Subject: small bridge-inspection aircraft, framework tender

Dear design office,

We buy for the county road and bridge departments. Their pilots film under bridge decks and inside box girders, where a small aircraft now and then touches concrete. We want a 3.5-inch pusher FPV quadcopter in an open cage, 400 a year, with a satellite position fix.

It carries the pilots' own action camera: 150 g, two 3 mm fingers on an M5 cross bolt, set 0 to 35° upward. The live camera is our 19 mm unit with an M2 thread in each side, tilting 0 to 30° upward. Its transmitter is 29 x 29 x 13.2 mm, with M2 threads on a 25.5 mm square. Both match goggles we already own.

Our packs are six-cell, 22.2 V and 1,500 mAh, 80 x 38 x 40 mm and 250 g, with an XT60 plug. We need 0.16 hours in the air at 165 W, and 6.5 N of thrust from each rotor.

Without pack and action camera, but with its aerial fitted, the aircraft must weigh no more than 350 g and go into a case space of 255 x 255 x 135 mm. Fully loaded, it must survive a 1 m/s bump into a wall from any side. The action camera's mounting and the battery plug must each bear a 50 N pull. It flies in dry weather, 0 to 35 °C.

Bids must list spares. Our workshop has hand tools and a soldering iron, and must be able to change any damaged piece. Replacement motors must be obtainable from more than one supplier.

We aim at €900 each, without pack and action camera. We understand that you have machining, sheet-metal work, routing, moulding, printing and casting in house or close by, with finishers, electronics assemblers, and stockists of metals, plastics, composites and rubber.

Kind regards,
Purchasing, Road and Bridge Departments

# The design

## What the flight asks for

My sum of the pieces is about 310 g, above the 270 g I budgeted, so I size with 310. With camera and pack it flies at 310 + 150 + 250 = 710 g, or 7.0 N. Each rotor then carries 1.74 N in hover and 6.5 N at full thrust. A 1 m/s bump brings ½ × 0.710 × 1² = 0.36 J.

## Where the layers go

| Choice | Taken | Alternative, and why it loses |
|---|---|---|
| Pack | On top | Underneath, a 40 mm pack needs legs as long: 120 + 40 = 160 mm, over the 135 mm case |
| Upper deck | Two side guards joined by a spine | One 228 x 206 mm plate: a single bent rim scraps it all and brings off four motors |
| Electronics | One long board | Two boards 6 mm apart: the lower ends 3.2 mm above the transmitter, and 2.8 mm sockets under it would leave 0.4 mm for their wires |
| Guards | Grooved aluminium 7075 | Carbon laminate is lighter and springs back from harder knocks, but its sheet costs several times more. Phenolic, at about 10 GPa, bends seven times as far |

The price aim decides the guards. From the floor up come a 2 mm belly plate, 2.5 mm lower guards, 25 mm posts, 3 mm upper guards, a 2.5 mm spine and a 2.5 mm pad.

The motors hang under the upper guards at x ±61, y ±50 mm. A shaft ends 27.2 mm below its seat. Posts and lower guard give 27.5 mm, so it stays inside the cage.

The action camera sits 60 mm ahead of centre: 150 × 60 = 9,000 g·mm. The pack balances that with its middle 36 mm behind centre (250 × 36), so the pad runs farther back than forward.

## A cage close to the blades

Fourteen posts, 3.5 mm across, join the guards. The 90 mm propeller passes the inner posts with 1.8 mm to spare. The rims reach 53 mm from each motor axis, 8 mm beyond the tips.

The inner spoke carries the motor. As a cantilever from its post it sees 6.5 N × 48.5 mm = 315 N·mm. Counting only the 2.8 mm of width beside the post hole, the stress is 315 / (2.8 × 3² / 6) = 75 MPa; 7075-T6 yields near 500 and bears about 160 in fatigue. The full 5 x 3 mm spoke bends 0.31 mm. It therefore stays solid, while the rims and outer spokes are grooved from below to 0.9 mm walls and a 1 mm web. Grooves on one face make left and right guards different pieces, which I accept for the weight.

## Four direct drives

| | Needed | Available |
|---|---|---|
| Hover torque | 0.019 N·m at 15,500 rpm | 0.025 N·m lasting |
| Full-thrust torque | 0.07 N·m at 30,000 rpm | 0.08 N·m peak |
| Motor current | 18 A | 20 A bridge |
| Pack current | 51 A | 60 A plug |

The torques are estimates to be tested. A 2,300 rpm/V motor gives 4.15 mN·m/A, so 0.07 N·m takes 17 A plus idle losses. Gearing would add mass for nothing. Two 3 x 7 x 3 mm ball bearings carry each shaft; 6.5 N is small against their static rating of roughly 100 N. On a full pack the motors could pass 30,000 rpm, so the firmware holds them below that, and throttles back when the pack gives 60 A.

## How the pieces are made

At 400 a year nothing repays a mould, so the frame is flat plate, bar and print.

| Piece | Material | Process and what it asks |
|---|---|---|
| Four guards | Aluminium 7075-T6 | Routed and anodised; grooves open to one face, edges broken by the cutter |
| Spine, belly plate | Phenolic laminate | Routed; rounded corners, screw sinks on one face |
| Posts, body posts | Aluminium 6061-T6 | Turned; tapped at both ends |
| Nose and tail mounts | PA12 | Printed from powder; clearance round bought units, tail sleeves drilled |
| Battery pad | EPDM rubber | Laser-cut from adhesive-backed sheet |
| Controller board | FR4 | Etched and populated; routed outline |

The nose holds the live camera between two cheeks and the action camera's fingers between three lugs. The tail slides onto two posts and holds plug, satellite module and receiver aerial. Motors, propellers, radios, camera, capacitor, plug, strap, labels and fasteners are bought.

## Wires away from the rotors

Each motor's three leads run under its inner spoke, through a cable tie, to the board's underside. The board's mounting square is turned by 45°. Unturned, a hole would lie 2.9 mm from a motor-lead pad; the grommet's foot takes 2.2 mm of that and the lead 0.7 mm, which leaves no room for solder. Battery leads and satellite wires are tied to a tongue on the tail. The video harness lets the belly plate drop 25 mm before it is unplugged.

## Building and repairing it

Spine, upper guards and inner posts go together first, then motors, board, tail and nose. Outer posts, lower guards and belly plate close the cage; pad, strap, labels and propellers come last.

A propeller comes out downward through the lower guard, with a gap between blades turned to the guard's inner pad. With the aerial and its jack's nut off, six screws free the belly plate and expose the soldered joints. Changing an upper guard, a rear inner post or the spine costs a new pad, because the pad covers a screw of the first two and is glued to the third.

These are the spares, each sold singly:

- **Frame:** the four guards, the upper ones with their warning label; spine, belly plate, post, body post, nose mount, tail mount, pad and strap.
- **Drive:** motor, and propellers of both hands with their nuts.
- **Electronics:** controller board with capacitor and firmware; live camera, transmitter, receiver and satellite module with their leads; both aerials, and the video aerial's jack with its pigtail; XT60 with its leads; action camera lead.
- **Small parts, in one bag:** screws, nuts, inserts, grommets and cable ties.

## Check against the brief

- **400 a year:** eight aircraft a week, by processes without moulds; machine hours to be worked out.
- **Case space:** met, 228 x 217.5 x 120 mm with the aerial, in 255 x 255 x 135 mm.
- **350 g:** met by calculation, 310 g against the 270 g budget; to be weighed.
- **Thrust 6.5 N:** to be tested.
- **0.16 hours at 165 W:** to be tested. 33.3 Wh × 0.8 / 165 W = 0.16 h, with no margin. Hover at 710 g takes 4 × 0.019 N·m × 1,623 rad/s = 123 W at the shafts alone, so with losses and radios it may draw more than 165 W. If so, it needs a more efficient motor and propeller, or a larger pack from the buyer.
- **Pack and plug:** met. The pack fits between nose lugs and XT60, 4 mm short of the latter when balanced, and passes the aerial with 1.3 mm to spare. A 16 x 220 mm strap, passed between spine and board, holds it: the way round pack and spine is 161 mm, which leaves 59 mm to close on.
- **Action camera:** mounting met, 3 mm fingers in 3.2 mm gaps on an M5 bolt; 0 to 35° to be tried with the pilots' camera.
- **Live camera and transmitter:** both fit by their M2 threads, but at 30° the lens clears the hood by only 0.35 mm, of which pivot play can take 0.2 mm and the print's scatter the rest; the hood's front must be cut back.
- **Satellite fix:** module fitted facing the sky; reception to be tested.
- **1 m/s bump:** to be tested. I estimate that the cage yields at 0.6 J from the side and 1 J at the nose. From behind, the tail tray sticks out 11.5 mm and is hit first, which is the weak side. From above, the aerial is. Both must be worked out against the 0.36 J, and cushioned if they fall short. Past yield the guards stay bent.
- **50 N pulls:** to be tested; about 14 MPa in a camera lug and 9 MPa in the tail bridge, against 42 MPa for PA12.
- **Dry, 0 to 35 °C:** to be tested. The board relies on propeller air and may overheat standing still, so the firmware must limit the transmitter there. The motors are open to grit and need blowing out after use.
- **Repair:** met with hand tools and soldering iron, at the cost of a pad for the three pieces named above. The spares are listed above.
- **Second motor supplier:** to be confirmed. The seat's slots take M2 circles from 12 to 16 mm, but a substitute's shaft must also end within 27.5 mm of the seat. One must be named before release.
- **€900:** not costed; to be priced before the bid. Aluminium guards, mould-free pieces and bought drives serve it.

Two more weaknesses remain. The open sides don't keep fingers out. The cage stays open as asked, so a label on the outer rim of each upper guard, where a hand would reach in, says to arm it only with all hands clear, and to disarm it and unplug the pack before reaching in. The 5 mm rim leaves room for letters only 2 mm high. This hazard stays open: the buyer must be asked whether mesh may close the sides. I also expect a guard resonance near 112 Hz, which the rotors cross at 6,700 rpm on the way to hover, so their idle speed must be set above it.

design.py (build123d, millimetres) builds the pieces and their assembly, and ends with product, the parts list, where each made piece names the folder of its shop programs. Its other words: bodies: what moves as one, the first standing still; joins: how the copies of a body hold; joints: a tree, each at 0 in the pose drawn; holds_by: the pair that keeps a setting, or hand, or load; cables: drawn only; order: each copy with the way it comes from, and how far; show: about six seconds of the product at work; in_place: wound, tied or threaded where it sits; carries: the load of its use; yearly: how many are made in a year; spec: the ratings, loads, sizes and flows of such a product; drives: what moves each axis; tools: tool points with their payload; balances: it walks, flies, swims or balances. Part 1 of 2:

FILE: design.py
"""3.5-inch pusher quadcopter in an open cage. The nose points to -y, so its left side is +x."""
import math

from build123d import *


# ---- Plates, from the floor up
BELLY_T, LOWER_T, POST_L, UPPER_T, SPINE_T, PAD_T = 2, 2.5, 25, 3, 2.5, 2.5
Z_LOWER = BELLY_T
Z_POST = Z_LOWER + LOWER_T
Z_UPPER = Z_POST + POST_L
Z_SPINE = Z_UPPER + UPPER_T
Z_DECK = Z_SPINE + SPINE_T

# ---- Cage
MOTOR_X, MOTOR_Y = 61, 50
RING_R, RIM_W = 50.5, 5
CROSS_SPOKE_W, LONG_SPOKE_W = 5, 4
SPOKE_BLEND, SEAT_BLEND, CORNER_R = 4, 2, 1.5
MOTOR_PCD, SLOT_PCD, LOBE_R, VALLEY_R, RELIEF_D = 12, 16, 3.2, 3.5, 7  # motor seat: 4 x M2 on a 12 circle
INNER_POST = (12.5, 50.5)
NOSE_SCREW = (15, -70)
TAIL_POST = (18.5, 76.5)
BODY_POST = (6, -35)
POST_PAD_R = 3.5  # end of a lower guard
GROOVE_WALL, GROOVE_WEB = 0.9, 1
RIM_GROOVES = [(7, 83), (97, 140)]  # degrees round a motor from outboard; the rim stays solid at the posts and toward its roots
GROOVE_FROM, GROOVE_TO = 12, 44  # along a spoke
GUARD_EDGE_BREAK = 0.25  # on both faces of a guard; it is cut by the router, and not drawn
LABEL_L, LABEL_W, LABEL_T = 88, 4, 0.15  # warning on the straight of each upper rim, between two screws
M2, M2_PITCH, M2_CLEAR, M2_SINK = 2, 0.4, 2.2, 4.5
POST_D, POST_CHAMFER = 3.5, 0.2
POST_THREAD, POST_DRILL = 6.4, 7.5
BODY_POST_L = Z_SPINE - Z_LOWER

# ---- Spine, belly plate and pad
SPINE_HALF, SPINE_REAR, SPINE_REAR_HALF, SPINE_FLARE_Y = 15.5, 79.8, 21.5, 56
NOTCH_HALF, NOTCH_Y, EAR_R, EAR_BLEND_Y = 8.3, -48, 4.2, -38
STACK_PITCH = 25.5  # whoop board pattern, 25.5 square, M2
STACK_R = STACK_PITCH / math.sqrt(2)
STACK_EAR_R, STACK_EAR_ROOT = 4.3, (-8.5, 7.5)
STACK_BORE_D, STACK_BORE_DEEP = 4, 1.3
SMA_AT, SMA_LUG_R, SPARE_HOLE_D = (24.8, 16.2), 5.9, 5.5
SMA_HOLE_D = 6.5  # for an SMA bulkhead, 1/4-36
BELLY_HALF, BELLY_END, BELLY_WIDE_HALF, BELLY_WIDE_Y, BELLY_TAPER = 16, 54.5, 18.5, 16, 6
VENT_L, VENT_W, VENT_PITCH = 18, 3, 6  # under the video transmitter
PAD_HALF, PAD_FRONT, PAD_REAR, PAD_POINT = 15, -37, 78, 7.5
PAD_SLOT_X, PAD_SLOT_W, PAD_SLOT_SLANT = 4.8, 5.4, 1.8
PAD_SLOTS = [(-28.5, -21.5, 1), (-18.5, 0.7, -1), (5.5, 12.5, -1), (41.5, 48.5, 1), (51.5, 71, 1)]  # from, to, slant
PAD_HOLE, PAD_HOLE_D = (10, 27.7), 5.2
STRAP_Y, STRAP_W, STRAP_T = 33, 16, 1.2  # passes between the spine and the board, behind the antenna

# ---- Motor, in depths under its seat
BASE_D, BASE_T, TUBE_D, TUBE_END = 16.5, 3.2, 9, 10
BEARING_BORE, BEARING_D, BEARING_W, BEARING_AT = 3, 7, 3, (1.2, 7)  # two 683 bearings
STATOR_D, STATOR_AT, STATOR_H, TEETH, TOOTH_W = 22, 5.4, 4, 12, 1.6
COIL_R, COIL_W, COIL_OVER = (6.2, 10), (3, 4.4), 1.5
BELL_D, RING_T, RING_AT, RING_H = 27.2, 1.2, 4.7, 5.4
POLES, AIR_GAP, MAGNET_W = 14, 0.25, 4.1
CAP_RIM_H, CAP_HUB_D, CAP_SPOKES, CAP_SPOKE_W, PROP_SEAT = 1.8, 10, 6, 1.8, 13.4
CAP_TAB_W, CAP_TAB_H = 3.4, 0.9  # a point on the rim at each spoke
SHAFT_D, SHAFT_PITCH, SHAFT_END, SEAT_GROOVES = 5, 0.8, 27.2, 18
LEAD_D, LEAD_PITCH, SLEEVE_END = 1.4, 1.5, 21
FORK_D, FORK_AT, FORK_ANGLE = 2.4, 2.4, 115  # the sleeved leads part, and curl round the base to either side

# ---- Propeller, about the middle of its hub
HUB_D, HUB_H, ROOT_BLEND = 11.5, 6.8, 0.6
BLADES, PROP_PITCH = 8, 63.5  # 2.5 inch pitch
BLADE = [  # radius, sweep ahead in degrees, width in plan, rise, thickness
    (4.6, 0, 3.2, 0, 2.3), (9, 1.5, 3.9, 0, 1.85), (15, 2.5, 5.8, 0, 1.5), (22, 2, 7.3, 0.1, 1.2),
    (30, -1.5, 8.4, 0.2, 0.9), (37.5, -4.5, 8.9, 0.4, 0.7), (44.7, -8, 9, 0.6, 0.55)]
BLADE_CAMBER, TRAILING_EDGE, BLADE_HEIGHT = 0.04, 0.2, 4.4
NACA_THICKNESS = {0.5: 0.2969, 1: -0.126, 2: -0.3516, 3: 0.2843, 4: -0.1036}  # four-digit section: power of the chord fraction, factor
ROTORS = [  # name, side, end, hand (1 is anticlockwise from above), angle of the first blade
    ("front left", 1, -1, 1, -27), ("front right", -1, -1, -1, -81),
    ("rear right", -1, 1, 1, -74), ("rear left", 1, 1, -1, -88)]

# ---- Nose
CAMERA_W, CAMERA_Y, CAMERA_Z, CAMERA_TILT, CAMERA_TILT_MAX = 19, -70, 16, 10, 30  # 19 mm micro camera, M2 at each side
CAMERA_FRONT, CAMERA_BACK, COLLAR_D, COLLAR_END, LENS_D, LENS_END = 1.5, 9, 15.2, 6.8, 14, 11.5
BAY_PLAY, PIVOT_PAD_D = 0.3, 5.4  # a side; only a round pad at each pivot touches the camera
BAY_HALF = CAMERA_W / 2 + BAY_PLAY
CHEEK = [(BAY_HALF, -54.5), (BAY_HALF, -77.5), (13.2, -77.5), (13.6, -75.5), (18, -71.8), (18, -68.4), (14.4, -60), (13, -54.5)]
HOOD_T, HOOD_FRONT = 2.7, -74
LUG_Y, LUG_Z, LUG_R, LUG_T, LUG_GAP, LUG_HOLE, LUG_FLARE = -60, 42, 7.5, 3, 3.2, 5.3, 4  # action camera mount, three fingers, M5
LUG_HALF = 1.5 * LUG_T + LUG_GAP
NUT_BOSS_R, NUT_BOSS_T, M5_AF, M5_NUT_T = 6.2, 4, 8, 4.7
NUT_PLAY, BARB, BARB_L, TONGUE_W, TONGUE_T, TONGUE_SLIT, TONGUES = 0.15, 0.55, 0.7, 3, 0.9, 0.6, (0, 120)  # two barbed tongues keep the nut in
NUT_SEAT = LUG_HALF + NUT_BOSS_T - BARB_L - M5_NUT_T - 0.1
CAMERA_SCREW_SEAT, HEAD_BORE_D, PRINT_CLEAR = 14.5, 4.4, 2.4
INSERT_D, INSERT_L, INSERT_HOLE = 3, 4, 5.5
LEAD_HOLE, LEAD_HOLE_D = (-3.1, -55), 3  # a notch that the action camera's lead is laid into

# ---- Tail
POCKET_PLAY, LEAD_IN = 0.25, 0.4  # a side, round what lies in the tail
SLEEVE_D, SLEEVE_BORE, BRIDGE_T, TAIL_DECK = 6, 3.7, 5.5, 33
Z_BRIDGE = Z_UPPER - BRIDGE_T
FIN_ANGLE, FIN_T = 114, 2.4
GUSSET_L, GUSSET_H = 20.5, 11  # from the tail post's axis to the tray
XT60_W, XT60_T, XT60_H, XT60_PINS, XT60_Y, XT60_CUP = 15.6, 8.1, 15.3, 7.2, 84.3, 4  # XT60 plug
XT60_TOP = Z_BRIDGE + XT60_H
FLANGE_T, FLANGE_PITCH, FLANGE_EAR_R = 2, 21.5, 2.3  # the plug's screw flange, under the bridge
BATTERY_LEAD_D, HARNESS_Y, HARNESS_Z = 3.4, 73, Z_BRIDGE - FLANGE_T - XT60_CUP / 2  # the tail's leads are tied here, clear of the rotors
ANCHOR_W, ANCHOR_T, ANCHOR_LIP, ANCHOR_ENDS = 7, 2, 1, (70.5, 79)  # the tongue that they are tied to
TRAY_HALF, TRAY_FRONT, TRAY_REAR, TRAY_BOTTOM, TRAY_TOP = 11.4, 91.5, 114.5, 22, 34.5
TRAY_WALL, TRAY_FLOOR = 3, 3  # hollow from below
RECESS_Y, RECESS_L, RECESS_H, RECESS_DEEP = 104, 9, 6.5, 1.2  # in each side of the tray, round the dipole
GPS_Y, GPS_W, GPS_T, GPS_SHIELD_T, PATCH_W, PATCH_T = 103.3, 18, 1, 2.2, 15, 4
DIPOLE_Y, DIPOLE_Z, DIPOLE_HUB_D, DIPOLE_HUB_L, DIPOLE_D, DIPOLE_L = 105.5, 25.5, 4, 37, 1.8, 78
DIPOLE_SEAT_D, DIPOLE_SLIT = 4.3, 2  # the dipole's cable slides in along the slit
TAIL_WIRE_Y, TAIL_WIRE_D = 98.2, 7  # passes a four-pin JST SH plug

# ---- Electronics
BOARD_T, Z_BOARD = 1.6, 26
BOARD_HALF, BOARD_FRONT, BOARD_REAR, BOARD_TAB_HALF, BOARD_TAB = 15, -30, 41.5, 7.5, (45, 52)  # under the spine
BOARD_EAR_R, BOARD_HOLE_D = 3.4, 3
PHASE_X, PHASE_Y, PHASE_HOLE = 13.4, (24.6, 15.6, 6.6), 1
BATTERY_X, BATTERY_Y, BATTERY_HOLE = (-XT60_PINS / 2, XT60_PINS / 2), 48.4, 3  # plus, minus
SOCKETS = {"video": (-4, -26.2), "action": (5.7, -26.2), "receiver": (-4.4, 26.2), "satellite": (4.4, 26.2)}
SOCKET_H = 2.8  # where the wires enter, under the board
SERVICE_Y = 35.5  # USB-C socket in the right edge and boot button in the left, between the rotors
CAP_AT, CAP_D, CAP_H, CAP_PITCH, CAP_HOLE = (5.5, 36.5), 12.5, 20, 5, 0.9
GROMMET_D, GROMMET_FOOT_D, GROMMET_FOOT = 5, 4.4, 1.6
M2_AF, M2_NUT_T = 4, 1.6
VIDEO_W, VIDEO_H, VIDEO_BOSS_D, USB_Y = 29, 13.2, 4.8, -3
RECEIVER_Y, RECEIVER_SIZE = 64, (11, 18, 3.5)  # under the spine
SMA_D, SMA_PITCH, SMA_AF, SMA_FLANGE, SMA_NUT_T, SMA_UP, PIGTAIL_END = 6.35, 0.706, 8, 1.8, 1.8, 7, 17.5
FERRULE_D, FERRULE_L = 2.6, 3.5
ANTENNA_FOOT, ANTENNA_SLEEVE_H, ANTENNA_STEM_H, ANTENNA_CAP_H, STEM_D, ANTENNA_CAP_D = 2.8, 30, 31, 21, 5.4, 12.5
LID_H, SEAM = 1.8, 0.25  # of the antenna's cap
TIE_X, TIE_W, TIE_T, TIE_LOOP_H, TIE_HEAD = 19.8, 1.8, 0.6, UPPER_T + 1.7, (3.8, 3.4, 3.2)
PLUG_AT = (*LEAD_HOLE, 43.6)

UP = (Align.CENTER, Align.CENTER, Align.MIN)
DOWN = (Align.CENTER, Align.CENTER, Align.MAX)
SIDES = (1, -1)


def polar(radius, angle):
    return radius * math.cos(math.radians(angle)), radius * math.sin(math.radians(angle))


def pair(point):
    """A place and its mirror image across the middle of the aircraft."""
    return [(side * point[0], point[1]) for side in SIDES]


def turned(profile):
    """The face of a round piece's half section, from (radius, z) corners."""
    with BuildSketch(Plane.XZ) as section:
        Polygon(*profile, align=None)
    return section.sketch


RIM_POSTS = [(0, end * (MOTOR_Y + RING_R)) for end in SIDES] + [(RING_R, end * MOTOR_Y) for end in SIDES]
INNER_POSTS = [(x, end * y) for end in (-1, 1) for x, y in pair(INNER_POST)]
GUARD_HOLES = RIM_POSTS + [(x - MOTOR_X, y) for x, y in INNER_POSTS + [TAIL_POST] if x > 0]
GUARD_NOSE_HOLE = (NOSE_SCREW[0] - MOTOR_X, NOSE_SCREW[1])  # wider than the rest, for the scatter of a print
SPINE_SINKS = INNER_POSTS + pair(TAIL_POST) + pair(BODY_POST)
STACK_HOLES = [polar(STACK_R, angle) for angle in range(0, 360, 90)]
EAR_HOLES, STUD_HOLES = STACK_HOLES[0::2], STACK_HOLES[1::2]
VIDEO_HOLES = [polar(STACK_R, angle) for angle in range(45, 360, 90)]
BELLY_SINKS = INNER_POSTS + pair(BODY_POST) + VIDEO_HOLES
FLANGE_HOLES = pair((FLANGE_PITCH / 2, XT60_Y))
MOTOR_HOLES = [polar(MOTOR_PCD / 2, angle) for angle in range(45, 360, 90)]


# ---- Plates. A guard is drawn with its grooves up and fitted turned over; its origin lies midway between its two motors.
def rim_sketch(gap_half):
    """The oval rim, open on its inner side."""
    with BuildSketch() as rim:
        SlotCenterToCenter(2 * MOTOR_Y, 2 * RING_R + RIM_W, rotation=90)
        SlotCenterToCenter(2 * MOTOR_Y, 2 * RING_R - RIM_W, rotation=90, mode=Mode.SUBTRACT)
        with Locations((-RING_R, 0)):
            Rectangle(4 * RIM_W, 2 * gap_half, mode=Mode.SUBTRACT)
    return rim.sketch


def rim_grooves():
    wide = RIM_W - 2 * GROOVE_WALL
    arcs = [CenterArc((0, MOTOR_Y), RING_R, start, stop - start) for start, stop in RIM_GROOVES]
    with BuildSketch() as grooves:
        for arc in arcs:
            SlotArc(arc, wide)
        mirror(about=Plane.XZ)
        with Locations((RING_R, 0)):
            SlotCenterToCenter(2 * GROOVE_TO, wide, rotation=90)
    return grooves.sketch


def make_right_upper_guard():
    with BuildPart() as guard:
        with BuildSketch():
            add(rim_sketch(MOTOR_Y - CROSS_SPOKE_W / 2))
            for end in SIDES:
                with Locations((0, end * MOTOR_Y)):
                    Rectangle(2 * RING_R, CROSS_SPOKE_W)
                    with Locations((0, end * RING_R / 2)):
                        Rectangle(LONG_SPOKE_W, RING_R)
                    for angle in range(45, 360, 90):
                        with Locations(polar(SLOT_PCD / 4, angle)):
                            SlotCenterToCenter(SLOT_PCD / 2, 2 * LOBE_R, rotation=angle)
        extrude(amount=UPPER_T)

        def corners(near, far):
            """The upright edges at that distance from a motor."""
            return [e for e in guard.edges().filter_by(Axis.Z) if near < math.hypot(e.center().X, abs(e.center().Y) - MOTOR_Y) < far]

        fillet(corners(MOTOR_PCD / 2, SLOT_PCD / 2), SEAT_BLEND)
        fillet(corners(0, MOTOR_PCD / 2 - 1), VALLEY_R)
        fillet(corners(RING_R - RIM_W / 2 - 0.1, RING_R - RIM_W / 2 + 0.1), SPOKE_BLEND)
        fillet([e for e in corners(RING_R + RIM_W / 2 + 0.01, RING_R + RIM_W) if e.center().X < 0], CORNER_R)
        with BuildSketch():
            with Locations(*[(0, end * MOTOR_Y) for end in SIDES]):
                Circle(RELIEF_D / 2)
                with PolarLocations((MOTOR_PCD + SLOT_PCD) / 4, 4, 45):
                    SlotCenterToCenter((SLOT_PCD - MOTOR_PCD) / 2, M2_CLEAR)
        extrude(amount=UPPER_T, mode=Mode.SUBTRACT)
        with BuildSketch(Plane.XY.offset(GROOVE_WEB)):  # the inner spokes carry the motors and stay solid
            middle, length = (GROOVE_FROM + GROOVE_TO) / 2, GROOVE_TO - GROOVE_FROM
            with Locations((middle, MOTOR_Y)):
                SlotCenterToCenter(length, CROSS_SPOKE_W - 2 * GROOVE_WALL)
            with Locations((0, MOTOR_Y + middle)):
                SlotCenterToCenter(length, LONG_SPOKE_W - 2 * GROOVE_WALL, rotation=90)
            mirror(about=Plane.XZ)
            add(rim_grooves())
        extrude(amount=UPPER_T, mode=Mode.SUBTRACT)
        with Locations(*[(x, y, UPPER_T) for x, y in GUARD_HOLES]):
            Hole(M2_CLEAR / 2)
        with Locations((*GUARD_NOSE_HOLE, UPPER_T)):
            Hole(PRINT_CLEAR / 2)
    return guard.part


def make_left_upper_guard():
    with BuildPart() as guard:
        add(mirror(make_right_upper_guard(), about=Plane.YZ, mode=Mode.PRIVATE))
    return guard.part


def make_right_lower_guard():
    pad_x = INNER_POST[0] - MOTOR_X
    with BuildPart() as guard:
        with BuildSketch() as plan:
            add(rim_sketch(INNER_POST[1]))
            for end in SIDES:
                with Locations(((pad_x + POST_PAD_R - RING_R - RIM_W / 2) / 2, end * INNER_POST[1])):
                    RectangleRounded(pad_x + POST_PAD_R + RING_R + RIM_W / 2, 2 * POST_PAD_R, POST_PAD_R - 0.5)
            fillet([v for v in plan.vertices() if abs(math.hypot(v.X, abs(v.Y) - MOTOR_Y) - RING_R + RIM_W / 2) < 0.01
                    and v.X < -RING_R / 2 and abs(v.Y) > MOTOR_Y], CORNER_R)
        extrude(amount=LOWER_T)
        with BuildSketch(Plane.XY.offset(GROOVE_WEB)):
            add(rim_grooves())
        extrude(amount=LOWER_T, mode=Mode.SUBTRACT)
        with Locations(*[(x, y, LOWER_T) for x, y in GUARD_HOLES]):
            Hole(M2_CLEAR / 2)
        with Locations((*GUARD_NOSE_HOLE, LOWER_T)):
            Hole(PRINT_CLEAR / 2)
    return guard.part


def make_left_lower_guard():
    with BuildPart() as guard:
        add(mirror(make_right_lower_guard(), about=Plane.YZ, mode=Mode.PRIVATE))
    return guard.part


def make_spine():
    ear_x, ear_y = INNER_POST[0] + EAR_R, -INNER_POST[1] - EAR_R
    lug_x, (lug_front, lug_rear) = SMA_AT[0] + SMA_LUG_R, (SMA_AT[1] - SMA_LUG_R, SMA_AT[1] + SMA_LUG_R)
    corners = [  # x, y, radius
        (NOTCH_HALF, NOTCH_Y, CORNER_R), (NOTCH_HALF, ear_y, CORNER_R), (ear_x, ear_y, EAR_R), (ear_x, -INNER_POST[1] + 3, 10),
        (SPINE_HALF, EAR_BLEND_Y, 20), (SPINE_HALF, STACK_EAR_ROOT[0], 3), (STACK_R + STACK_EAR_R * math.sqrt(2), 0, STACK_EAR_R),
        (SPINE_HALF, STACK_EAR_ROOT[1], 1.2), (SPINE_HALF, lug_front, 1.2), (lug_x, lug_front, SMA_LUG_R - 0.1), (lug_x, lug_rear, SMA_LUG_R - 0.1),
        (SPINE_HALF, lug_rear, CORNER_R), (SPINE_HALF, SPINE_FLARE_Y + 4, 30), (SPINE_REAR_HALF, TAIL_POST[1] - 1.5, 4), (SPINE_REAR_HALF, SPINE_REAR, 2.5)]
    with BuildPart() as spine:
        extrude(rounded_outline(corners), amount=SPINE_T)
        with Locations(*[(x, y, SPINE_T) for x, y in SPINE_SINKS]):
            CounterSinkHole(M2_CLEAR / 2, M2_SINK / 2, counter_sink_angle=90)
        with Locations(*[(x, y, SPINE_T) for x, y in STACK_HOLES]):
            CounterBoreHole(M2_CLEAR / 2, STACK_BORE_D / 2, STACK_BORE_DEEP)
        for (x, y), d in zip(pair(SMA_AT), (SMA_HOLE_D, SPARE_HOLE_D)):
            with Locations((x, y, SPINE_T)):
                Hole(d / 2)
    return spine.part


def rounded_outline(corners):
    """A symmetric outline from the (x, y, radius) corners of its +x half, front to rear."""
    corners = corners + [(-x, y, r) for x, y, r in reversed(corners) if x]
    with BuildSketch() as outline:
        Polygon(*[(x, y) for x, y, _ in corners], align=None)
        for x, y, r in corners:
            fillet(outline.vertices().sort_by_distance((x, y, 0))[0], r)
    return outline.sketch


def make_belly_plate():
    """Drawn with its countersunk face up; it is fitted turned over."""
    half = [(BELLY_HALF, BELLY_END, 3), (BELLY_HALF, BELLY_WIDE_Y + BELLY_TAPER, 6), (BELLY_WIDE_HALF, BELLY_WIDE_Y, 6)]
    with BuildPart() as plate:
        extrude(rounded_outline([(x, -y, r) for x, y, r in half] + half[::-1]), amount=BELLY_T)
        with BuildSketch():
            with GridLocations(VENT_PITCH, 0, 3, 1):
                SlotOverall(VENT_L, VENT_W, rotation=90)
        extrude(amount=BELLY_T, mode=Mode.SUBTRACT)
        with Locations(*[(x, y, BELLY_T) for x, y in BELLY_SINKS]):
            CounterSinkHole(M2_CLEAR / 2, M2_SINK / 2, counter_sink_angle=90)
    return plate.part


def make_battery_pad():
    # Cut from anti-slip sheet, whose pebbled face is drawn smooth
    with BuildPart() as pad:
        extrude(rounded_outline([(0, PAD_FRONT, 6), (PAD_HALF, PAD_FRONT + PAD_POINT, 2), (PAD_HALF, PAD_REAR - PAD_POINT, 3), (0, PAD_REAR, 6)]), amount=PAD_T)
        with BuildSketch() as slots:
            inner, outer = PAD_SLOT_X - PAD_SLOT_W / 2, PAD_SLOT_X + PAD_SLOT_W / 2
            for front, rear, slant in PAD_SLOTS:
                rise = slant * PAD_SLOT_SLANT / 2
                Polygon((inner, front - rise), (outer, front + rise), (outer, rear + rise), (inner, rear - rise), align=None)
            fillet(slots.vertices(), 1.6)
            with Locations(PAD_HOLE):
                Circle(PAD_HOLE_D / 2)
            mirror(about=Plane.YZ)
        extrude(amount=PAD_T, mode=Mode.SUBTRACT)
    return pad.part


# ---- Posts, tapped M2 at both ends
def post(length):
    with BuildPart() as bar:
        Cylinder(POST_D / 2, length, align=UP)
        chamfer(bar.edges().filter_by(GeomType.CIRCLE), POST_CHAMFER)
        Cylinder(M2 / 2, POST_THREAD, align=UP, mode=Mode.SUBTRACT)
        Cylinder((M2 - M2_PITCH) / 2, POST_DRILL, align=UP, mode=Mode.SUBTRACT)
        with Locations((0, 0, length)):
            Cylinder(M2 / 2, POST_THREAD, align=DOWN, mode=Mode.SUBTRACT)
            Cylinder((M2 - M2_PITCH) / 2, POST_DRILL, align=DOWN, mode=Mode.SUBTRACT)
    return bar.part


def make_post():
    return post(POST_L)


def make_body_post():
    return post(BODY_POST_L)


# ---- Bought propellers
def blade_section(radius, sweep, width, rise, thickness):
    """A cambered aerofoil at the propeller's pitch: its x runs toward the leading edge."""
    height = min(width * PROP_PITCH / (2 * math.pi * radius), BLADE_HEIGHT)
    chord = math.hypot(width, height)

    def skin(s, way):
        half = 5 * thickness * sum(factor * s ** power for power, factor in NACA_THICKNESS.items()) + s * TRAILING_EDGE / 2
        return chord * (0.5 - s), 4 * BLADE_CAMBER * chord * s * (1 - s) + way * half

    stations = [(k / 8) ** 2 for k in range(9)]
    outline = [skin(s, 1) for s in stations[:0:-1]] + [skin(s, -1) for s in stations]
    with BuildSketch(Plane((*polar(radius, sweep), rise), x_dir=(*polar(width, sweep + 90), height), z_dir=(*polar(1, sweep), 0))) as section:
        with BuildLine():
            Spline(*outline)
            Line(outline[-1], outline[0])
        make_face()
    return section.sketch


def make_propeller_ccw():
    with BuildPart() as blade:
        loft([blade_section(*row) for row in BLADE])
    with BuildPart() as propeller:
        Cylinder(HUB_D / 2, HUB_H, rotation=(0, 0, 180 / BLADES))
        with PolarLocations(0, BLADES):
            add(blade.part)
        fillet([e for e in propeller.edges().filter_by(GeomType.BSPLINE) if abs(math.hypot((e @ 0.5).X, (e @ 0.5).Y) - HUB_D / 2) < 0.01], ROOT_BLEND)
        Hole(SHAFT_D / 2)
    return propeller.part


def make_propeller_cw():
    with BuildPart() as propeller:
        add(mirror(make_propeller_ccw(), about=Plane.XZ, mode=Mode.PRIVATE))
    return propeller.part


# ---- Printed mounts, drawn in the aircraft's frame
def lug_sketch():
    """The side view of the action camera's fingers."""
    front = LUG_Y - LUG_R
    with BuildSketch(Plane.YZ) as side:
        with BuildLine():
            Polyline((LUG_Y + LUG_R, LUG_Z), (LUG_Y + LUG_R, Z_UPPER), (front - LUG_FLARE, Z_UPPER), (front - LUG_FLARE, Z_UPPER + 0.4))
            RadiusArc((front - LUG_FLARE, Z_UPPER + 0.4), (front, Z_UPPER + 0.4 + LUG_FLARE), -LUG_FLARE)
            Line((front, Z_UPPER + 0.4 + LUG_FLARE), (front, LUG_Z))
            ThreePointArc((front, LUG_Z), (LUG_Y, LUG_Z + LUG_R), (LUG_Y + LUG_R, LUG_Z))
        make_face()
    return side.sketch


def nut_trap():
    """The room for the clamp nut, less the tongues that snap over it. Its seat is at z = 0."""
    flat, deep = M5_AF / 2 + NUT_PLAY, LUG_HALF + NUT_BOSS_T - NUT_SEAT
    with BuildPart() as tongue:
        extrude(turned([(flat, 0), (flat + TONGUE_T, 0), (flat + TONGUE_T, deep), (flat, deep), (flat - BARB, deep - BARB_L + 0.15),
                        (flat - BARB, deep - BARB_L), (flat, deep - BARB_L)]), amount=TONGUE_W / 2, both=True)
    with BuildPart() as trap:
        with BuildSketch():
            RegularPolygon(flat, 6, major_radius=False, rotation=90)
            for angle in TONGUES:
                Rectangle(NUT_BOSS_R + 0.1, TONGUE_W + 2 * TONGUE_SLIT, rotation=angle, align=(Align.MIN, Align.CENTER))
        extrude(amount=deep)
        for angle in TONGUES:
            add(tongue.part, rotation=(0, 0, angle), mode=Mode.SUBTRACT)
    return trap.part


def make_nose_mount():
    with BuildPart() as fingers:
        with BuildSketch(Plane.XZ.offset(-LUG_Y + LUG_R - 2)):  # gussets outside the outer fingers
            with Locations((0, Z_UPPER)):
                Trapezoid(2 * (LUG_HALF + 2.2), LUG_FLARE + 1, 66, align=(Align.CENTER, Align.MIN))
        extrude(amount=LUG_FLARE + 2)
        with Locations((0, LUG_Y, Z_UPPER)):
            Box(2 * LUG_HALF, 4 * LUG_R, 4 * LUG_R, align=UP)
        extrude(lug_sketch(), amount=2 * LUG_HALF, both=True, mode=Mode.INTERSECT)
        with Locations(*pair(((LUG_T + LUG_GAP) / 2, LUG_Y))):
            Box(LUG_GAP, 4 * LUG_R, 4 * LUG_Z, mode=Mode.SUBTRACT)
    with BuildPart() as nose:
        with BuildSketch(Plane.XY.offset(Z_POST)) as cheeks:
            Polygon(*CHEEK, align=None)
            fillet(cheeks.vertices(), 1.2)
            mirror(about=Plane.YZ)
        extrude(amount=POST_L)
        with Locations((0, HOOD_FRONT, Z_UPPER)):
            Box(2 * BAY_HALF + 1.6, LUG_Y + LUG_R - HOOD_FRONT, HOOD_T, align=(Align.CENTER, Align.MIN, Align.MAX))
        add(fingers.part)
        with BuildSketch(Plane.YZ.offset(-LUG_HALF)):  # boss that traps the nut
            with Locations((LUG_Y, LUG_Z)):
                Circle(NUT_BOSS_R)
        extrude(amount=-NUT_BOSS_T)
        with Locations(Plane((-NUT_SEAT, LUG_Y, LUG_Z), x_dir=(0, 1, 0), z_dir=(-1, 0, 0))):
            add(nut_trap(), mode=Mode.SUBTRACT)
        for side in SIDES:  # pivot pads, whose slopes lead the camera in
            with Locations(Plane((side * BAY_HALF, CAMERA_Y, CAMERA_Z), z_dir=(-side, 0, 0))):
                Cone(PIVOT_PAD_D / 2 + 3 * BAY_PLAY, PIVOT_PAD_D / 2, BAY_PLAY, align=UP)
        with Locations((0, LUG_Y, LUG_Z)):
            Cylinder(LUG_HOLE / 2, 2 * LUG_HALF, rotation=(0, 90, 0), mode=Mode.SUBTRACT)
        with Locations((0, CAMERA_Y, CAMERA_Z)):
            Cylinder(PRINT_CLEAR / 2, 4 * BAY_HALF, rotation=(0, 90, 0), mode=Mode.SUBTRACT)
        with Locations(*[(x, y, CAMERA_Z) for x, y in pair((CAMERA_SCREW_SEAT + 2, CAMERA_Y))]):
            Cylinder(HEAD_BORE_D / 2, 4, rotation=(0, 90, 0), mode=Mode.SUBTRACT)
        with Locations(*[(x, y, z) for x, y in pair(NOSE_SCREW) for z in (Z_POST, Z_UPPER)]):
            Cylinder(INSERT_D / 2, 2 * INSERT_HOLE, mode=Mode.SUBTRACT)
        with Locations((*LEAD_HOLE, Z_UPPER)):
            Cylinder(LEAD_HOLE_D / 2, HOOD_T, align=DOWN, mode=Mode.SUBTRACT)
            Box(LEAD_HOLE_D, LUG_R, HOOD_T, align=(Align.CENTER, Align.MIN, Align.MAX), mode=Mode.SUBTRACT)
    return nose.part


def xt60_sketch(grow=0.0):
    """The plug's face: square at the plus end, bevelled at the minus end."""
    with BuildSketch() as face:
        Rectangle(XT60_W + 2 * grow, XT60_T + 2 * grow)
        chamfer(face.vertices().group_by(Axis.X)[-1], 2.4 + 0.6 * grow)
    return face.sketch


def make_tail_mount():
    x, y = TAIL_POST
    with BuildPart() as leg:  # a sleeve with a stiffening fin, which a gusset blends into the bridge
        with BuildSketch(Plane.XY.offset(Z_POST)):
            with Locations(TAIL_POST):
                Circle(SLEEVE_D / 2)
                with Locations(polar(SLEEVE_D / 2, FIN_ANGLE)):
                    SlotOverall(SLEEVE_D, FIN_T, rotation=FIN_ANGLE)
        extrude(amount=POST_L)
        with BuildSketch(Plane((x, y, Z_BRIDGE), x_dir=(*polar(1, FIN_ANGLE), 0), z_dir=(*polar(1, FIN_ANGLE - 90), 0))):
            Polygon((SLEEVE_D / 2, -GUSSET_H), (GUSSET_L, TRAY_BOTTOM - Z_BRIDGE), (GUSSET_L, BRIDGE_T), (SLEEVE_D / 2, BRIDGE_T), align=None)
        extrude(amount=FIN_T / 2, both=True)
    with BuildPart() as tail:
        add(leg.part)
        mirror(about=Plane.YZ)
        with BuildSketch(Plane.XY.offset(Z_BRIDGE)):
            dx, dy = polar(GUSSET_L, FIN_ANGLE)
            Polygon((x, y), *pair((x + dx, y + dy)), (-x, y), align=None)
        extrude(amount=BRIDGE_T)
        with BuildSketch(Plane.XY.offset(Z_UPPER)):  # deck between the guards, behind the spine
            Polygon((x - 1.6, SPINE_REAR + 0.5), (TRAY_HALF - 1, TRAY_FRONT + 3), (1 - TRAY_HALF, TRAY_FRONT + 3), (1.6 - x, SPINE_REAR + 0.5), align=None)
        extrude(amount=TAIL_DECK - Z_UPPER)
        with BuildSketch(Plane.XY.offset(TRAY_BOTTOM)):
            with Locations((0, (TRAY_FRONT + TRAY_REAR) / 2)):
                RectangleRounded(2 * TRAY_HALF, TRAY_REAR - TRAY_FRONT, 2.5)
        extrude(amount=TRAY_TOP - TRAY_BOTTOM)
        fillet(tail.faces().sort_by(Axis.Z)[-1].edges(), 0.8)
        with Locations((0, GPS_Y, TRAY_TOP)):
            Box(GPS_W + 2 * POCKET_PLAY, GPS_W + 2 * POCKET_PLAY, GPS_T + GPS_SHIELD_T, align=DOWN, mode=Mode.SUBTRACT)
        with BuildSketch(Plane.XY.offset(TRAY_BOTTOM)):
            with Locations((0, (TRAY_FRONT + TRAY_REAR) / 2)):
                RectangleRounded(2 * (TRAY_HALF - TRAY_WALL), TRAY_REAR - TRAY_FRONT - 2 * TRAY_WALL, 2)
        extrude(amount=TRAY_TOP - GPS_T - GPS_SHIELD_T - TRAY_FLOOR - TRAY_BOTTOM, mode=Mode.SUBTRACT)
        with Locations(*[(side * TRAY_HALF, RECESS_Y, TRAY_BOTTOM) for side in SIDES]):
            Box(2 * RECESS_DEEP, RECESS_L, RECESS_H, align=UP, mode=Mode.SUBTRACT)
        with Locations((0, TAIL_WIRE_Y, TRAY_BOTTOM)):
            Cylinder(TAIL_WIRE_D / 2, TRAY_TOP - TRAY_BOTTOM, align=UP, mode=Mode.SUBTRACT)
        with Locations((0, DIPOLE_Y, DIPOLE_Z)):
            Cylinder(DIPOLE_SEAT_D / 2, 2 * TRAY_HALF, rotation=(0, 90, 0), mode=Mode.SUBTRACT)
            Box(TRAY_HALF, DIPOLE_SLIT, DIPOLE_Z, align=(Align.MIN, Align.CENTER, Align.MAX), mode=Mode.SUBTRACT)
        with BuildSketch(Plane.XY.offset(Z_BRIDGE)):
            with Locations((0, XT60_Y)):
                add(xt60_sketch(POCKET_PLAY))
        extrude(amount=XT60_H, mode=Mode.SUBTRACT)
        underside = tail.faces().filter_by(Plane.XY).sort_by_distance((0, y, Z_BRIDGE))[0]
        chamfer(underside.inner_wires()[0].edges(), LEAD_IN)
        with Locations((0, 0, HARNESS_Z + BATTERY_LEAD_D / 2)):
            with Locations((0, sum(ANCHOR_ENDS) / 2)):
                Box(ANCHOR_W, ANCHOR_ENDS[1] - ANCHOR_ENDS[0], ANCHOR_T + ANCHOR_LIP, align=UP)
            with Locations((0, HARNESS_Y, ANCHOR_T)):
                Box(ANCHOR_W, TIE_W + 2 * POCKET_PLAY, ANCHOR_LIP, align=UP, mode=Mode.SUBTRACT)
        with Locations(*[(*hole, Z_BRIDGE) for hole in FLANGE_HOLES]):
            Cylinder(INSERT_D / 2, INSERT_HOLE, align=UP, mode=Mode.SUBTRACT)
        with Locations(*[(*post_at, Z_UPPER) for post_at in pair(TAIL_POST)]):
            CounterSinkHole(SLEEVE_BORE / 2, SLEEVE_BORE / 2 + LEAD_IN, POST_L, 90)
    return tail.part


# ---- Flight controller and four speed controllers on one board
def make_controller_board():
    ear = STACK_R + BOARD_EAR_R * math.sqrt(2)
    outline = rounded_outline([
        (BOARD_HALF, BOARD_FRONT, 1.5), (BOARD_HALF, BOARD_HALF - ear, 2), (ear, 0, BOARD_EAR_R), (BOARD_HALF, ear - BOARD_HALF, 2),
        (BOARD_HALF, BOARD_REAR, 1.5), *[(BOARD_TAB_HALF, y, 1.5) for y in BOARD_TAB]])
    holes = [(STACK_HOLES, BOARD_HOLE_D), ([(x, end * y) for end in SIDES for at in PHASE_Y for x, y in pair((PHASE_X, at))], PHASE_HOLE),
             ([(x, BATTERY_Y) for x in BATTERY_X], BATTERY_HOLE), ([(CAP_AT[0] + side * CAP_PITCH / 2, CAP_AT[1]) for side in SIDES], CAP_HOLE)]
    with BuildPart() as board:
        extrude(outline, amount=BOARD_T)
        for places, d in holes:
            with Locations(*[(x, y, BOARD_T) for x, y in places]):
                Hole(d / 2)
    return board.part


# ---- The bought motor. It hangs from its seat at z = 0, with its leads toward +x.
def make_motor_base():
    with BuildPart() as base:
        with BuildSketch() as foot:
            Circle(BASE_D / 2)
            for angle in (90, 180, 270):  # scallops between the screw arms
                with Locations(polar(BASE_D / 2 + 1.2, angle)):
                    Circle(3.2, mode=Mode.SUBTRACT)
        extrude(amount=-BASE_T)
        Cylinder(TUBE_D / 2, TUBE_END, align=DOWN)
        Cylinder(BEARING_D / 2 - 0.5, TUBE_END, align=DOWN, mode=Mode.SUBTRACT)
        Cylinder(BEARING_D / 2, BEARING_AT[0] + BEARING_W, align=DOWN, mode=Mode.SUBTRACT)
        with Locations((0, 0, -BEARING_AT[1])):
            Cylinder(BEARING_D / 2, BEARING_W, align=DOWN, mode=Mode.SUBTRACT)
        with Locations(*MOTOR_HOLES):
            Cylinder(M2 / 2, BASE_T, align=DOWN, mode=Mode.SUBTRACT)
    return base.part


def make_motor_stator():
    with BuildPart() as stator:
        with BuildSketch(Plane.XY.offset(-STATOR_AT)):
            Circle(STATOR_D / 2)
            Circle(COIL_R[1] + 0.3, mode=Mode.SUBTRACT)
            with PolarLocations(STATOR_D / 2, TEETH, 180 / TEETH):
                Rectangle(3, 1.2, mode=Mode.SUBTRACT)  # slot mouths
            with PolarLocations((COIL_R[0] + COIL_R[1]) / 2, TEETH):
                Rectangle(COIL_R[1] - COIL_R[0] + 1.2, TOOTH_W)
            Circle(COIL_R[0] - 0.2)
            Circle(TUBE_D / 2, mode=Mode.SUBTRACT)
        extrude(amount=-STATOR_H)
    return stator.part


def make_motor_winding():
    """Twelve coils of enamelled wire, joined by the ring of their crossovers."""
    turns, middle = 4, -STATOR_AT - STATOR_H / 2
    step = (COIL_R[1] - COIL_R[0]) / turns
    with BuildPart() as coil:
        for k in range(turns):
            wide = COIL_W[0] + (COIL_W[1] - COIL_W[0]) * k / (turns - 1)
            with BuildSketch(Plane.YZ.offset(COIL_R[0] + k * step)):
                with Locations((0, middle)):
                    RectangleRounded(wide, STATOR_H + 2 * COIL_OVER - 0.5 * (k % 2), wide / 2 - 0.2)
                    Rectangle(TOOTH_W, STATOR_H, mode=Mode.SUBTRACT)
            extrude(amount=step)
    with BuildPart() as winding:
        with PolarLocations(0, TEETH):
            add(coil.part)
        with BuildSketch(Plane.XY.offset(0.2 - STATOR_AT)):
            Circle(COIL_R[0] + 0.4)
            Circle(COIL_R[0] - 1, mode=Mode.SUBTRACT)
        extrude(amount=0.8)
    return winding.part


def make_motor_bearing_outer():
    with BuildPart() as ring:
        Cylinder(BEARING_D / 2, BEARING_W, align=DOWN)
        chamfer(ring.edges().filter_by(GeomType.CIRCLE), 0.15)
        Cylinder(BEARING_BORE / 2 + 0.7, BEARING_W, align=DOWN, mode=Mode.SUBTRACT)
    return ring.part


def make_motor_bearing_inner():
    with BuildPart() as ring:
        Cylinder(BEARING_BORE / 2 + 0.65, BEARING_W, align=DOWN)
        Cylinder(BEARING_BORE / 2, BEARING_W, align=DOWN, mode=Mode.SUBTRACT)
    return ring.part


def make_motor_flux_ring():
    with BuildPart() as ring:
        with Locations((0, 0, -RING_AT)):
            Cylinder(BELL_D / 2, RING_H, align=DOWN)
            chamfer(ring.edges().group_by(Axis.Z)[-1], 0.25)
            Cylinder(BELL_D / 2 - RING_T, RING_H, align=DOWN, mode=Mode.SUBTRACT)
    return ring.part


def make_motor_magnet():
    with BuildPart() as magnet:
        with BuildSketch(Plane.XY.offset(-RING_AT - 0.2)):
            Circle(BELL_D / 2 - RING_T)
            Circle(STATOR_D / 2 + AIR_GAP, mode=Mode.SUBTRACT)
            Rectangle(BELL_D, MAGNET_W, align=(Align.MIN, Align.CENTER), mode=Mode.INTERSECT)
        extrude(amount=0.7 - RING_H)
    return magnet.part


def make_motor_cap():
    top, outer, hub = -RING_AT - RING_H, BELL_D / 2, CAP_HUB_D / 2
    with BuildPart() as spoke:
        extrude(turned([(hub - 1, top - 1.4), (outer - 2.6, top - 1.3), (outer - 2, top - 0.8), (outer - 0.5, top - 0.8), (outer - 0.5, top - CAP_RIM_H),
                        (outer - 1.6, top - CAP_RIM_H - 1), (hub - 1, 0.2 - PROP_SEAT)]), amount=CAP_SPOKE_W / 2, both=True)
        with BuildSketch(Plane.YZ.offset(outer - 0.55)):
            foot = top - CAP_RIM_H + 0.1
            Polygon((-CAP_TAB_W / 2, foot), (0, foot - CAP_TAB_H), (CAP_TAB_W / 2, foot), align=None)
        extrude(amount=-1.1)
    with BuildPart() as cap:
        revolve(turned([(outer - 1.8, top + 0.5), (outer - RING_T, top + 0.5), (outer - RING_T, top), (outer, top), (outer, top - CAP_RIM_H + 0.4),
                        (outer - 0.4, top - CAP_RIM_H), (outer - 1.8, top - CAP_RIM_H)]), Axis.Z)
        revolve(turned([(SHAFT_D / 2, top - 0.5), (hub, top - 0.5), (hub, -PROP_SEAT), (SHAFT_D / 2, -PROP_SEAT)]), Axis.Z)
        with PolarLocations(0, CAP_SPOKES):
            add(spoke.part)
        with Locations((0, 0, -PROP_SEAT)):  # knurl that grips the propeller's hub
            with PolarLocations(hub - 0.6, SEAT_GROOVES):
                Box(2, 0.35, 0.35, rotation=(45, 0, 0), mode=Mode.SUBTRACT)
    return cap.part


def make_motor_shaft():
    journal, top = BEARING_BORE / 2, -BEARING_AT[0]
    with BuildPart() as shaft:
        revolve(turned([(0, top), (journal, top), (journal, -TUBE_END), (journal + 0.6, -TUBE_END), (journal + 0.6, -TUBE_END - 0.6),
                        (SHAFT_D / 2, -TUBE_END - 0.6), (SHAFT_D / 2, 0.5 - SHAFT_END), (SHAFT_D / 2 - 0.5, -SHAFT_END), (0, -SHAFT_END)]), Axis.Z)
        with Locations((0, 0, top)):
            Cylinder(M2 / 2, 4, align=DOWN, mode=Mode.SUBTRACT)
    return shaft.part


def make_motor_end_screw():
    return socket_screw([(0, -3), (M2 / 2, -3), (M2 / 2, 0), (2.1, 0), (2.1, 0.7), (1.7, 1.1), (0, 1.1)], 1.5, 0.9)


def make_motor_lead_sleeve():
    with BuildPart() as sleeve:
        for x, z, wide, high in ((BASE_D / 2, -2.1, 6.4, 3.2), (BELL_D / 2, -1.7, 5.8, 2.8), (SLEEVE_END, -1.2, 5.4, 2.3)):
            with BuildSketch(Plane.YZ.offset(x)):
                with Locations((0, z)):
                    SlotOverall(wide, high)
        loft()
        with BuildSketch(Plane.XZ.rotated((0, 0, -FORK_ANGLE))):
            with Locations(((BASE_D + FORK_D) / 2 + 0.05, -FORK_AT)):
                Circle(FORK_D / 2)
        revolve(axis=Axis.Z, revolution_arc=2 * FORK_ANGLE)
    return sleeve.part


# ---- Bought camera: its tilt axis is x, and it looks along -y
def make_camera_case():
    corner = (CAMERA_W - 2.6) / math.sqrt(2)
    with BuildPart() as rib:
        extrude(turned([(-corner, CAMERA_FRONT), (corner, CAMERA_FRONT), (COLLAR_D / 2 - 0.4, COLLAR_END - 0.8), (0.4 - COLLAR_D / 2, COLLAR_END - 0.8)]), amount=0.9, both=True)
    with BuildPart() as case:
        with BuildSketch(Plane.XZ.offset(CAMERA_FRONT)):
            RectangleRounded(CAMERA_W, CAMERA_W, 1.5)
        extrude(amount=-CAMERA_FRONT - CAMERA_BACK)
        chamfer(case.faces().sort_by(Axis.Y)[-1].edges(), 1)
        with BuildSketch(Plane.XZ.offset(CAMERA_FRONT)):
            RectangleRounded(CAMERA_W - 1, CAMERA_W - 1, 4)
        with BuildSketch(Plane.XZ.offset(COLLAR_END - 2)):
            RectangleRounded(COLLAR_D - 0.4, COLLAR_D - 0.4, COLLAR_D / 2 - 0.6)
        loft()
        Cylinder(COLLAR_D / 2, COLLAR_END, rotation=(90, 0, 0), align=UP)
        for angle in (45, 135):  # ribs from the corners to the collar
            add(rib.part.rotate(Axis.Z, angle).rotate(Axis.X, 90))
        with BuildSketch(Plane.YZ):  # pads round the pivot threads
            SlotCenterToCenter(3.5, 4.4)
        extrude(amount=CAMERA_W / 2, both=True)
        with Locations(*pair((CAMERA_W / 2, 0))):
            Cylinder(M2 / 2, 8, rotation=(0, 90, 0), mode=Mode.SUBTRACT)
    return case.part


def make_camera_lens():
    r = LENS_D / 2
    with BuildPart() as barrel:
        revolve(turned([(0, COLLAR_END), (r - 1, COLLAR_END), (r - 1, COLLAR_END + 0.6), (r, COLLAR_END + 0.6), (r, LENS_END - 0.4), (r - 0.4, LENS_END),
                        (4.2, LENS_END), (4, LENS_END - 0.5), (2.6, LENS_END - 0.5), (2.6, LENS_END - 1.2), (0, LENS_END - 1.2)]), Axis.Z)
    return barrel.part


def make_camera_glass():
    with BuildPart() as glass:
        with BuildSketch(Plane.XZ):
            with BuildLine():
                Polyline((0, LENS_END - 0.1), (0, LENS_END - 1.2), (2.6, LENS_END - 1.2), (2.6, LENS_END - 0.7))
                RadiusArc((2.6, LENS_END - 0.7), (0, LENS_END - 0.1), -6)
            make_face()
        revolve(axis=Axis.Z)
    return glass.part


# ---- Bought radios and supply
def make_video_transmitter():
    with BuildPart() as unit:
        with BuildSketch():
            RectangleRounded(VIDEO_W, VIDEO_W, 2)
            with Locations(*VIDEO_HOLES):
                Rectangle(7.5, 7.5, mode=Mode.SUBTRACT)
        extrude(amount=VIDEO_H - 2)
        for z in (2.6, 5.6, 8.6):  # seams between the two boards and their heat spreaders
            with BuildSketch(Plane.XY.offset(z)):
                Rectangle(VIDEO_W + 1, VIDEO_W + 1)
                Rectangle(VIDEO_W - 1.6, VIDEO_W - 1.6, mode=Mode.SUBTRACT)
            extrude(amount=0.7, mode=Mode.SUBTRACT)
        for z, high in ((0, 2.4), (VIDEO_H - 3.6, 1.6)):  # ears
            with BuildSketch(Plane.XY.offset(z)):
                for angle in (45, 135):
                    SlotCenterToCenter(2 * STACK_R, VIDEO_BOSS_D, rotation=angle)
            extrude(amount=high)
        with Locations(*VIDEO_HOLES):
            Cylinder(1.9, VIDEO_H - 0.8, align=UP)
            Cylinder(M2 / 2, 5.5, align=UP, mode=Mode.SUBTRACT)
        with Locations((-1, 0, 0)):
            Box(17, 17, VIDEO_H, align=UP)
        with BuildSketch(Plane.YZ.offset(VIDEO_W / 2)):  # USB-C socket
            with Locations((USB_Y, VIDEO_H - 0.6)):
                SlotOverall(9, 3.4)
        extrude(amount=-7.5)
        with BuildSketch(Plane.YZ.offset(VIDEO_W / 2)):
            with Locations((USB_Y, VIDEO_H - 0.6)):
                SlotOverall(8.3, 2.6)
                Rectangle(6.7, 0.7, mode=Mode.SUBTRACT)
        extrude(amount=-6.2, mode=Mode.SUBTRACT)
    return unit.part


def make_receiver():
    with BuildPart() as receiver:
        Box(*RECEIVER_SIZE, align=DOWN)
        fillet(receiver.edges().filter_by(Axis.Y), 1)
    return receiver.part

def make_capacitor():
    with BuildPart() as capacitor:
        Cylinder(CAP_D / 2, CAP_H, align=UP)
        fillet(capacitor.edges().filter_by(GeomType.CIRCLE), 0.6)
        with Locations((0, 0, CAP_H - 2.5)):
            Torus(CAP_D / 2 + 0.3, 0.7, mode=Mode.SUBTRACT)
        with Locations(*pair((CAP_PITCH / 2, 0))):
            Cylinder(0.3, CAP_H + BOARD_T + 0.8, align=UP)
    return capacitor.part


def make_battery_plug():
    with BuildPart() as plug:
        extrude(xt60_sketch(), amount=-XT60_H)
        extrude(xt60_sketch(-0.8), amount=-7.5, mode=Mode.SUBTRACT)
        with BuildSketch(Plane.XY.offset(-XT60_H)):
            add(xt60_sketch())
            SlotCenterToCenter(FLANGE_PITCH, 2 * FLANGE_EAR_R)
            with Locations(*pair((FLANGE_PITCH / 2, 0))):
                Circle(PRINT_CLEAR / 2, mode=Mode.SUBTRACT)
        extrude(amount=-FLANGE_T)
        with Locations(*pair((XT60_PINS / 2, 0))):
            Cylinder(1.75, XT60_H + FLANGE_T, align=DOWN, mode=Mode.SUBTRACT)
    return plug.part


def make_battery_pin():
    with BuildPart() as pin:
        with Locations((0, 0, -0.6)):
            Cylinder(1.75, XT60_H + FLANGE_T + XT60_CUP - 0.6, align=DOWN)
        fillet(pin.edges().group_by(Axis.Z)[-1], 0.9)
        for angle in (0, 90):
            Box(4, 0.4, 5.5, rotation=(0, 0, angle), align=DOWN, mode=Mode.SUBTRACT)
    return pin.part


def make_satellite_module():
    with BuildPart() as module:
        Box(GPS_W, GPS_W, GPS_T, align=DOWN)
        Box(GPS_W - 2, GPS_W - 2, GPS_T + GPS_SHIELD_T, align=DOWN)
    return module.part


def make_satellite_patch():
    with BuildPart() as patch:
        with BuildSketch():
            RectangleRounded(PATCH_W, PATCH_W, 1.6)
        extrude(amount=PATCH_T)
    return patch.part


def make_receiver_antenna():
    with BuildPart() as dipole:
        Cylinder(DIPOLE_HUB_D / 2, DIPOLE_HUB_L, rotation=(0, 90, 0))
        chamfer(dipole.edges().filter_by(GeomType.CIRCLE), 0.5)
        Cylinder(DIPOLE_D / 2, DIPOLE_L, rotation=(0, 90, 0))
    return dipole.part


def hexagon(flats, high):
    """A hexagon with turned corners, standing on z = 0."""
    corner = flats / math.sqrt(3)
    with BuildPart() as prism:
        with BuildSketch():
            RegularPolygon(flats / 2, 6, major_radius=False)
        extrude(amount=high)
        drop = (corner - flats / 2) * math.tan(math.radians(30))
        revolve(turned([(0, 0), (flats / 2 - 0.05, 0), (corner + 0.05, drop), (corner + 0.05, high - drop), (flats / 2 - 0.05, high), (0, high)]), Axis.Z, mode=Mode.INTERSECT)
    return prism.part


def nut(flats, high, bore, collar=0.0):
    with BuildPart() as body:
        add(hexagon(flats, high))
        if collar:
            revolve(turned([(0, high), (flats / 2 - 0.25, high), (flats / 2 - 0.25, high + collar - 0.6), (flats / 2 - 0.8, high + collar), (0, high + collar)]), Axis.Z)
        Cylinder(bore / 2, high + collar, align=UP, mode=Mode.SUBTRACT)
    return body.part


def make_antenna_jack():
    """SMA bulkhead jack; its flange bears under the spine at z = 0."""
    with BuildPart() as jack:
        with Locations((0, 0, -SMA_FLANGE)):
            add(hexagon(SMA_AF, SMA_FLANGE))
        Cylinder(SMA_D / 2, SPINE_T + SMA_UP, align=UP)
        Cylinder(2.6, SMA_FLANGE + 1, align=DOWN)
        Cylinder(FERRULE_D / 2, SMA_FLANGE + 1 + FERRULE_L, align=DOWN)
    return jack.part


def make_pigtail_boot():
    top = -SMA_FLANGE - 1
    with BuildPart() as boot:
        revolve(turned([(0, top - FERRULE_L), (FERRULE_D / 2, top - FERRULE_L), (FERRULE_D / 2, top), (1.9, top), (1.9, top - 3.5), (1.3, top - 5.5), (1.1, -PIGTAIL_END), (0, -PIGTAIL_END)]), Axis.Z)
    return boot.part


def make_antenna_nut():
    return nut(SMA_AF, SMA_NUT_T, SMA_D)


def make_antenna_foot():
    """The SMA plug under its shrunk sleeve."""
    with BuildPart() as foot:
        with BuildSketch(Plane.XZ):
            with BuildLine():
                Polyline((4.5, 8), (4.5, 0.6), (4, 0), (SMA_D / 2, 0), (SMA_D / 2, SMA_UP - ANTENNA_FOOT), (0, SMA_UP - ANTENNA_FOOT), (0, ANTENNA_SLEEVE_H),
                         (3.2, ANTENNA_SLEEVE_H), (3.6, ANTENNA_SLEEVE_H - 0.5), (3.6, 23))
                Spline((3.6, 23), (3.05, 19), (3.2, 13), (4.5, 8), tangents=((0, -1), (0, -1)))
            make_face()
        revolve(axis=Axis.Z)
    return foot.part


def make_antenna_stem():
    with BuildPart() as stem:
        with BuildSketch(Plane.XZ):
            with BuildLine():
                Polyline((STEM_D / 2, 23), (STEM_D / 2, 0), (0, 0), (0, ANTENNA_STEM_H), (3.6, ANTENNA_STEM_H))
                Spline((3.6, ANTENNA_STEM_H), (STEM_D / 2, 23), tangents=((0, -1), (0, -1)))
            make_face()
        revolve(axis=Axis.Z)
    return stem.part


def make_antenna_cap():
    with BuildPart() as cap:
        revolve(turned([(0, 0), (4.7, 0), (5, 4), (5.6, 6.5), (ANTENNA_CAP_D / 2, ANTENNA_CAP_H), (0, ANTENNA_CAP_H)]), Axis.Z)
        fillet(cap.edges().filter_by(GeomType.CIRCLE), 1)
        with BuildSketch(Plane.XY.offset(ANTENNA_CAP_H - LID_H)):  # seam of the lid
            Circle(ANTENNA_CAP_D / 2)
            Circle(ANTENNA_CAP_D / 2 - 1.5 * SEAM, mode=Mode.SUBTRACT)
        extrude(amount=-SEAM, mode=Mode.SUBTRACT)
    return cap.part


def make_action_plug():
    with BuildPart() as plug:
        Box(LUG_GAP, 4.4, 5.5)
        chamfer(plug.edges().filter_by(Axis.Z), 0.3)
    return plug.part


def damper(top):
    with BuildPart() as grommet:
        revolve(turned([(M2 / 2, -GROMMET_FOOT), (GROMMET_FOOT_D / 2 - 0.4, -GROMMET_FOOT), (GROMMET_FOOT_D / 2, 0), (BOARD_HOLE_D / 2, 0), (BOARD_HOLE_D / 2, BOARD_T),
                        (GROMMET_D / 2, BOARD_T), (GROMMET_D / 2, top - 0.4), (GROMMET_D / 2 - 0.4, top), (M2 / 2, top)]), Axis.Z)
    return grommet.part


def make_grommet():
    return damper(Z_SPINE - Z_BOARD)


def make_short_grommet():
    return damper(Z_SPINE - M2_NUT_T - Z_BOARD)


def make_cable_tie():
    """Drawn shut round a spoke and three leads, about the middle of its loop."""
    with BuildPart() as tie:
        with BuildSketch(Plane.YZ):
            RectangleRounded(CROSS_SPOKE_W + 2 * TIE_T, TIE_LOOP_H + 2 * TIE_T, 1.2)
        extrude(amount=TIE_W / 2, both=True)
        with BuildPart(mode=Mode.ADD) as head:
            with Locations((0, CROSS_SPOKE_W / 2 + 2, TIE_LOOP_H / 2 + 0.4)):
                Box(*TIE_HEAD)
            fillet(head.edges(), 0.6)
        Box(2 * TIE_W, CROSS_SPOKE_W, TIE_LOOP_H, mode=Mode.SUBTRACT)
    return tie.part


def make_harness_tie():
    """Drawn shut round the tail's tongue, the two battery leads and the satellite wires between them."""
    wide, high, corner = XT60_PINS + BATTERY_LEAD_D, BATTERY_LEAD_D + ANCHOR_T, BATTERY_LEAD_D / 2
    with BuildPart() as tie:
        with BuildSketch(Plane.XZ):
            with Locations((0, ANCHOR_T / 2)):
                RectangleRounded(wide + 2 * TIE_T, high + 2 * TIE_T, corner + TIE_T)
                RectangleRounded(wide, high, corner, mode=Mode.SUBTRACT)
        extrude(amount=TIE_W / 2, both=True)
        with BuildPart(mode=Mode.ADD) as head:
            with Locations((0, 0, -BATTERY_LEAD_D / 2)):
                Box(*TIE_HEAD, align=DOWN)
            fillet(head.edges(), 0.6)
    return tie.part


def make_battery_strap():
    """Drawn shut round the spine and the bare pad; the length that goes round a pack isn't drawn."""
    wide, high = 2 * SPINE_HALF, SPINE_T + PAD_T
    with BuildPart() as strap:
        with BuildSketch(Plane.XZ):
            RectangleRounded(wide + 2 * STRAP_T, high + 2 * STRAP_T, STRAP_T)
            Rectangle(wide, high, mode=Mode.SUBTRACT)
        extrude(amount=STRAP_W / 2, both=True)
    return strap.part


def make_warning_label():
    # Its print isn't drawn
    with BuildPart() as label:
        with BuildSketch():
            RectangleRounded(LABEL_W, LABEL_L, 0.5)
        extrude(amount=LABEL_T)
    return label.part


# ---- Standard screws and nuts
def socket_screw(profile, key, deep):
    with BuildPart() as screw:
        revolve(turned(profile), Axis.Z)
        with BuildSketch(Plane.XY.offset(max(z for _, z in profile))):
            RegularPolygon(key / 2, 6, major_radius=False)
        extrude(amount=-deep, mode=Mode.SUBTRACT)
    return screw.part


def shank(d, length):
    return [(0, -length), (0.38 * d, -length), (d / 2, 0.12 * d - length)]


def cap_screw(length, head):
    return socket_screw(shank(M2, length) + [(M2 / 2, 0), (1.9, 0), (1.9, head - 0.2), (1.7, head), (0, head)], 1.5, 1)


def countersunk_screw(length):
    return socket_screw(shank(M2, length) + [(M2 / 2, (M2 - M2_SINK) / 2), (M2_SINK / 2, 0), (0, 0)], 1.3, 0.85)


def button_screw(d, length, head_d, head_h, key):
    with BuildPart() as screw:
        with BuildSketch(Plane.XZ):
            with BuildLine():
                Polyline((0.66 * key, head_h), (0, head_h), *shank(d, length), (d / 2, 0), (head_d / 2, 0), (head_d / 2, 0.15 * head_h))
                RadiusArc((head_d / 2, 0.15 * head_h), (0.66 * key, head_h), -0.55 * head_d)
            make_face()
        revolve(axis=Axis.Z)
        with BuildSketch(Plane.XY.offset(head_h)):
            RegularPolygon(key / 2, 6, major_radius=False)
        extrude(amount=-0.65 * head_h, mode=Mode.SUBTRACT)
    return screw.part


def make_rim_screw():
    return cap_screw(6, 1.3)


def make_nose_screw():
    return cap_screw(6, 2)


def make_plug_screw():
    return cap_screw(6, 2)


def make_camera_screw():
    return cap_screw(8, 2)


def make_long_countersunk_screw():
    return countersunk_screw(10)


def make_short_countersunk_screw():
    return countersunk_screw(6)


def make_motor_screw():
    return button_screw(M2, 6, 3.7, 1.3, 1.3)


def make_board_screw():
    return button_screw(M2, 12, 3.7, 1.3, 1.3)


def make_clamp_bolt():
    return button_screw(5, 20, 9.5, 2.75, 3)


def make_clamp_nut():
    return nut(M5_AF, M5_NUT_T, 5)


def make_propeller_nut():
    return nut(M5_AF, M5_NUT_T, SHAFT_D, 1.5)


def make_board_nut():
    return nut(M2_AF, M2_NUT_T, M2, 0.6)


def make_stud_nut():
    """Holds a board screw whose head lies under the pad, so that the board comes off from below."""
    return nut(M2_AF, M2_NUT_T, M2)


def make_insert():
    with BuildPart() as insert:
        Cylinder(INSERT_D / 2, INSERT_L, align=DOWN)
        Cylinder(M2 / 2, INSERT_L, align=DOWN, mode=Mode.SUBTRACT)
    return insert.part


# ---- Places
OVER = Rot(0, 180, 0)
ALL_RIM_POSTS = [(side * (MOTOR_X + x), y) for side in SIDES for x, y in RIM_POSTS]
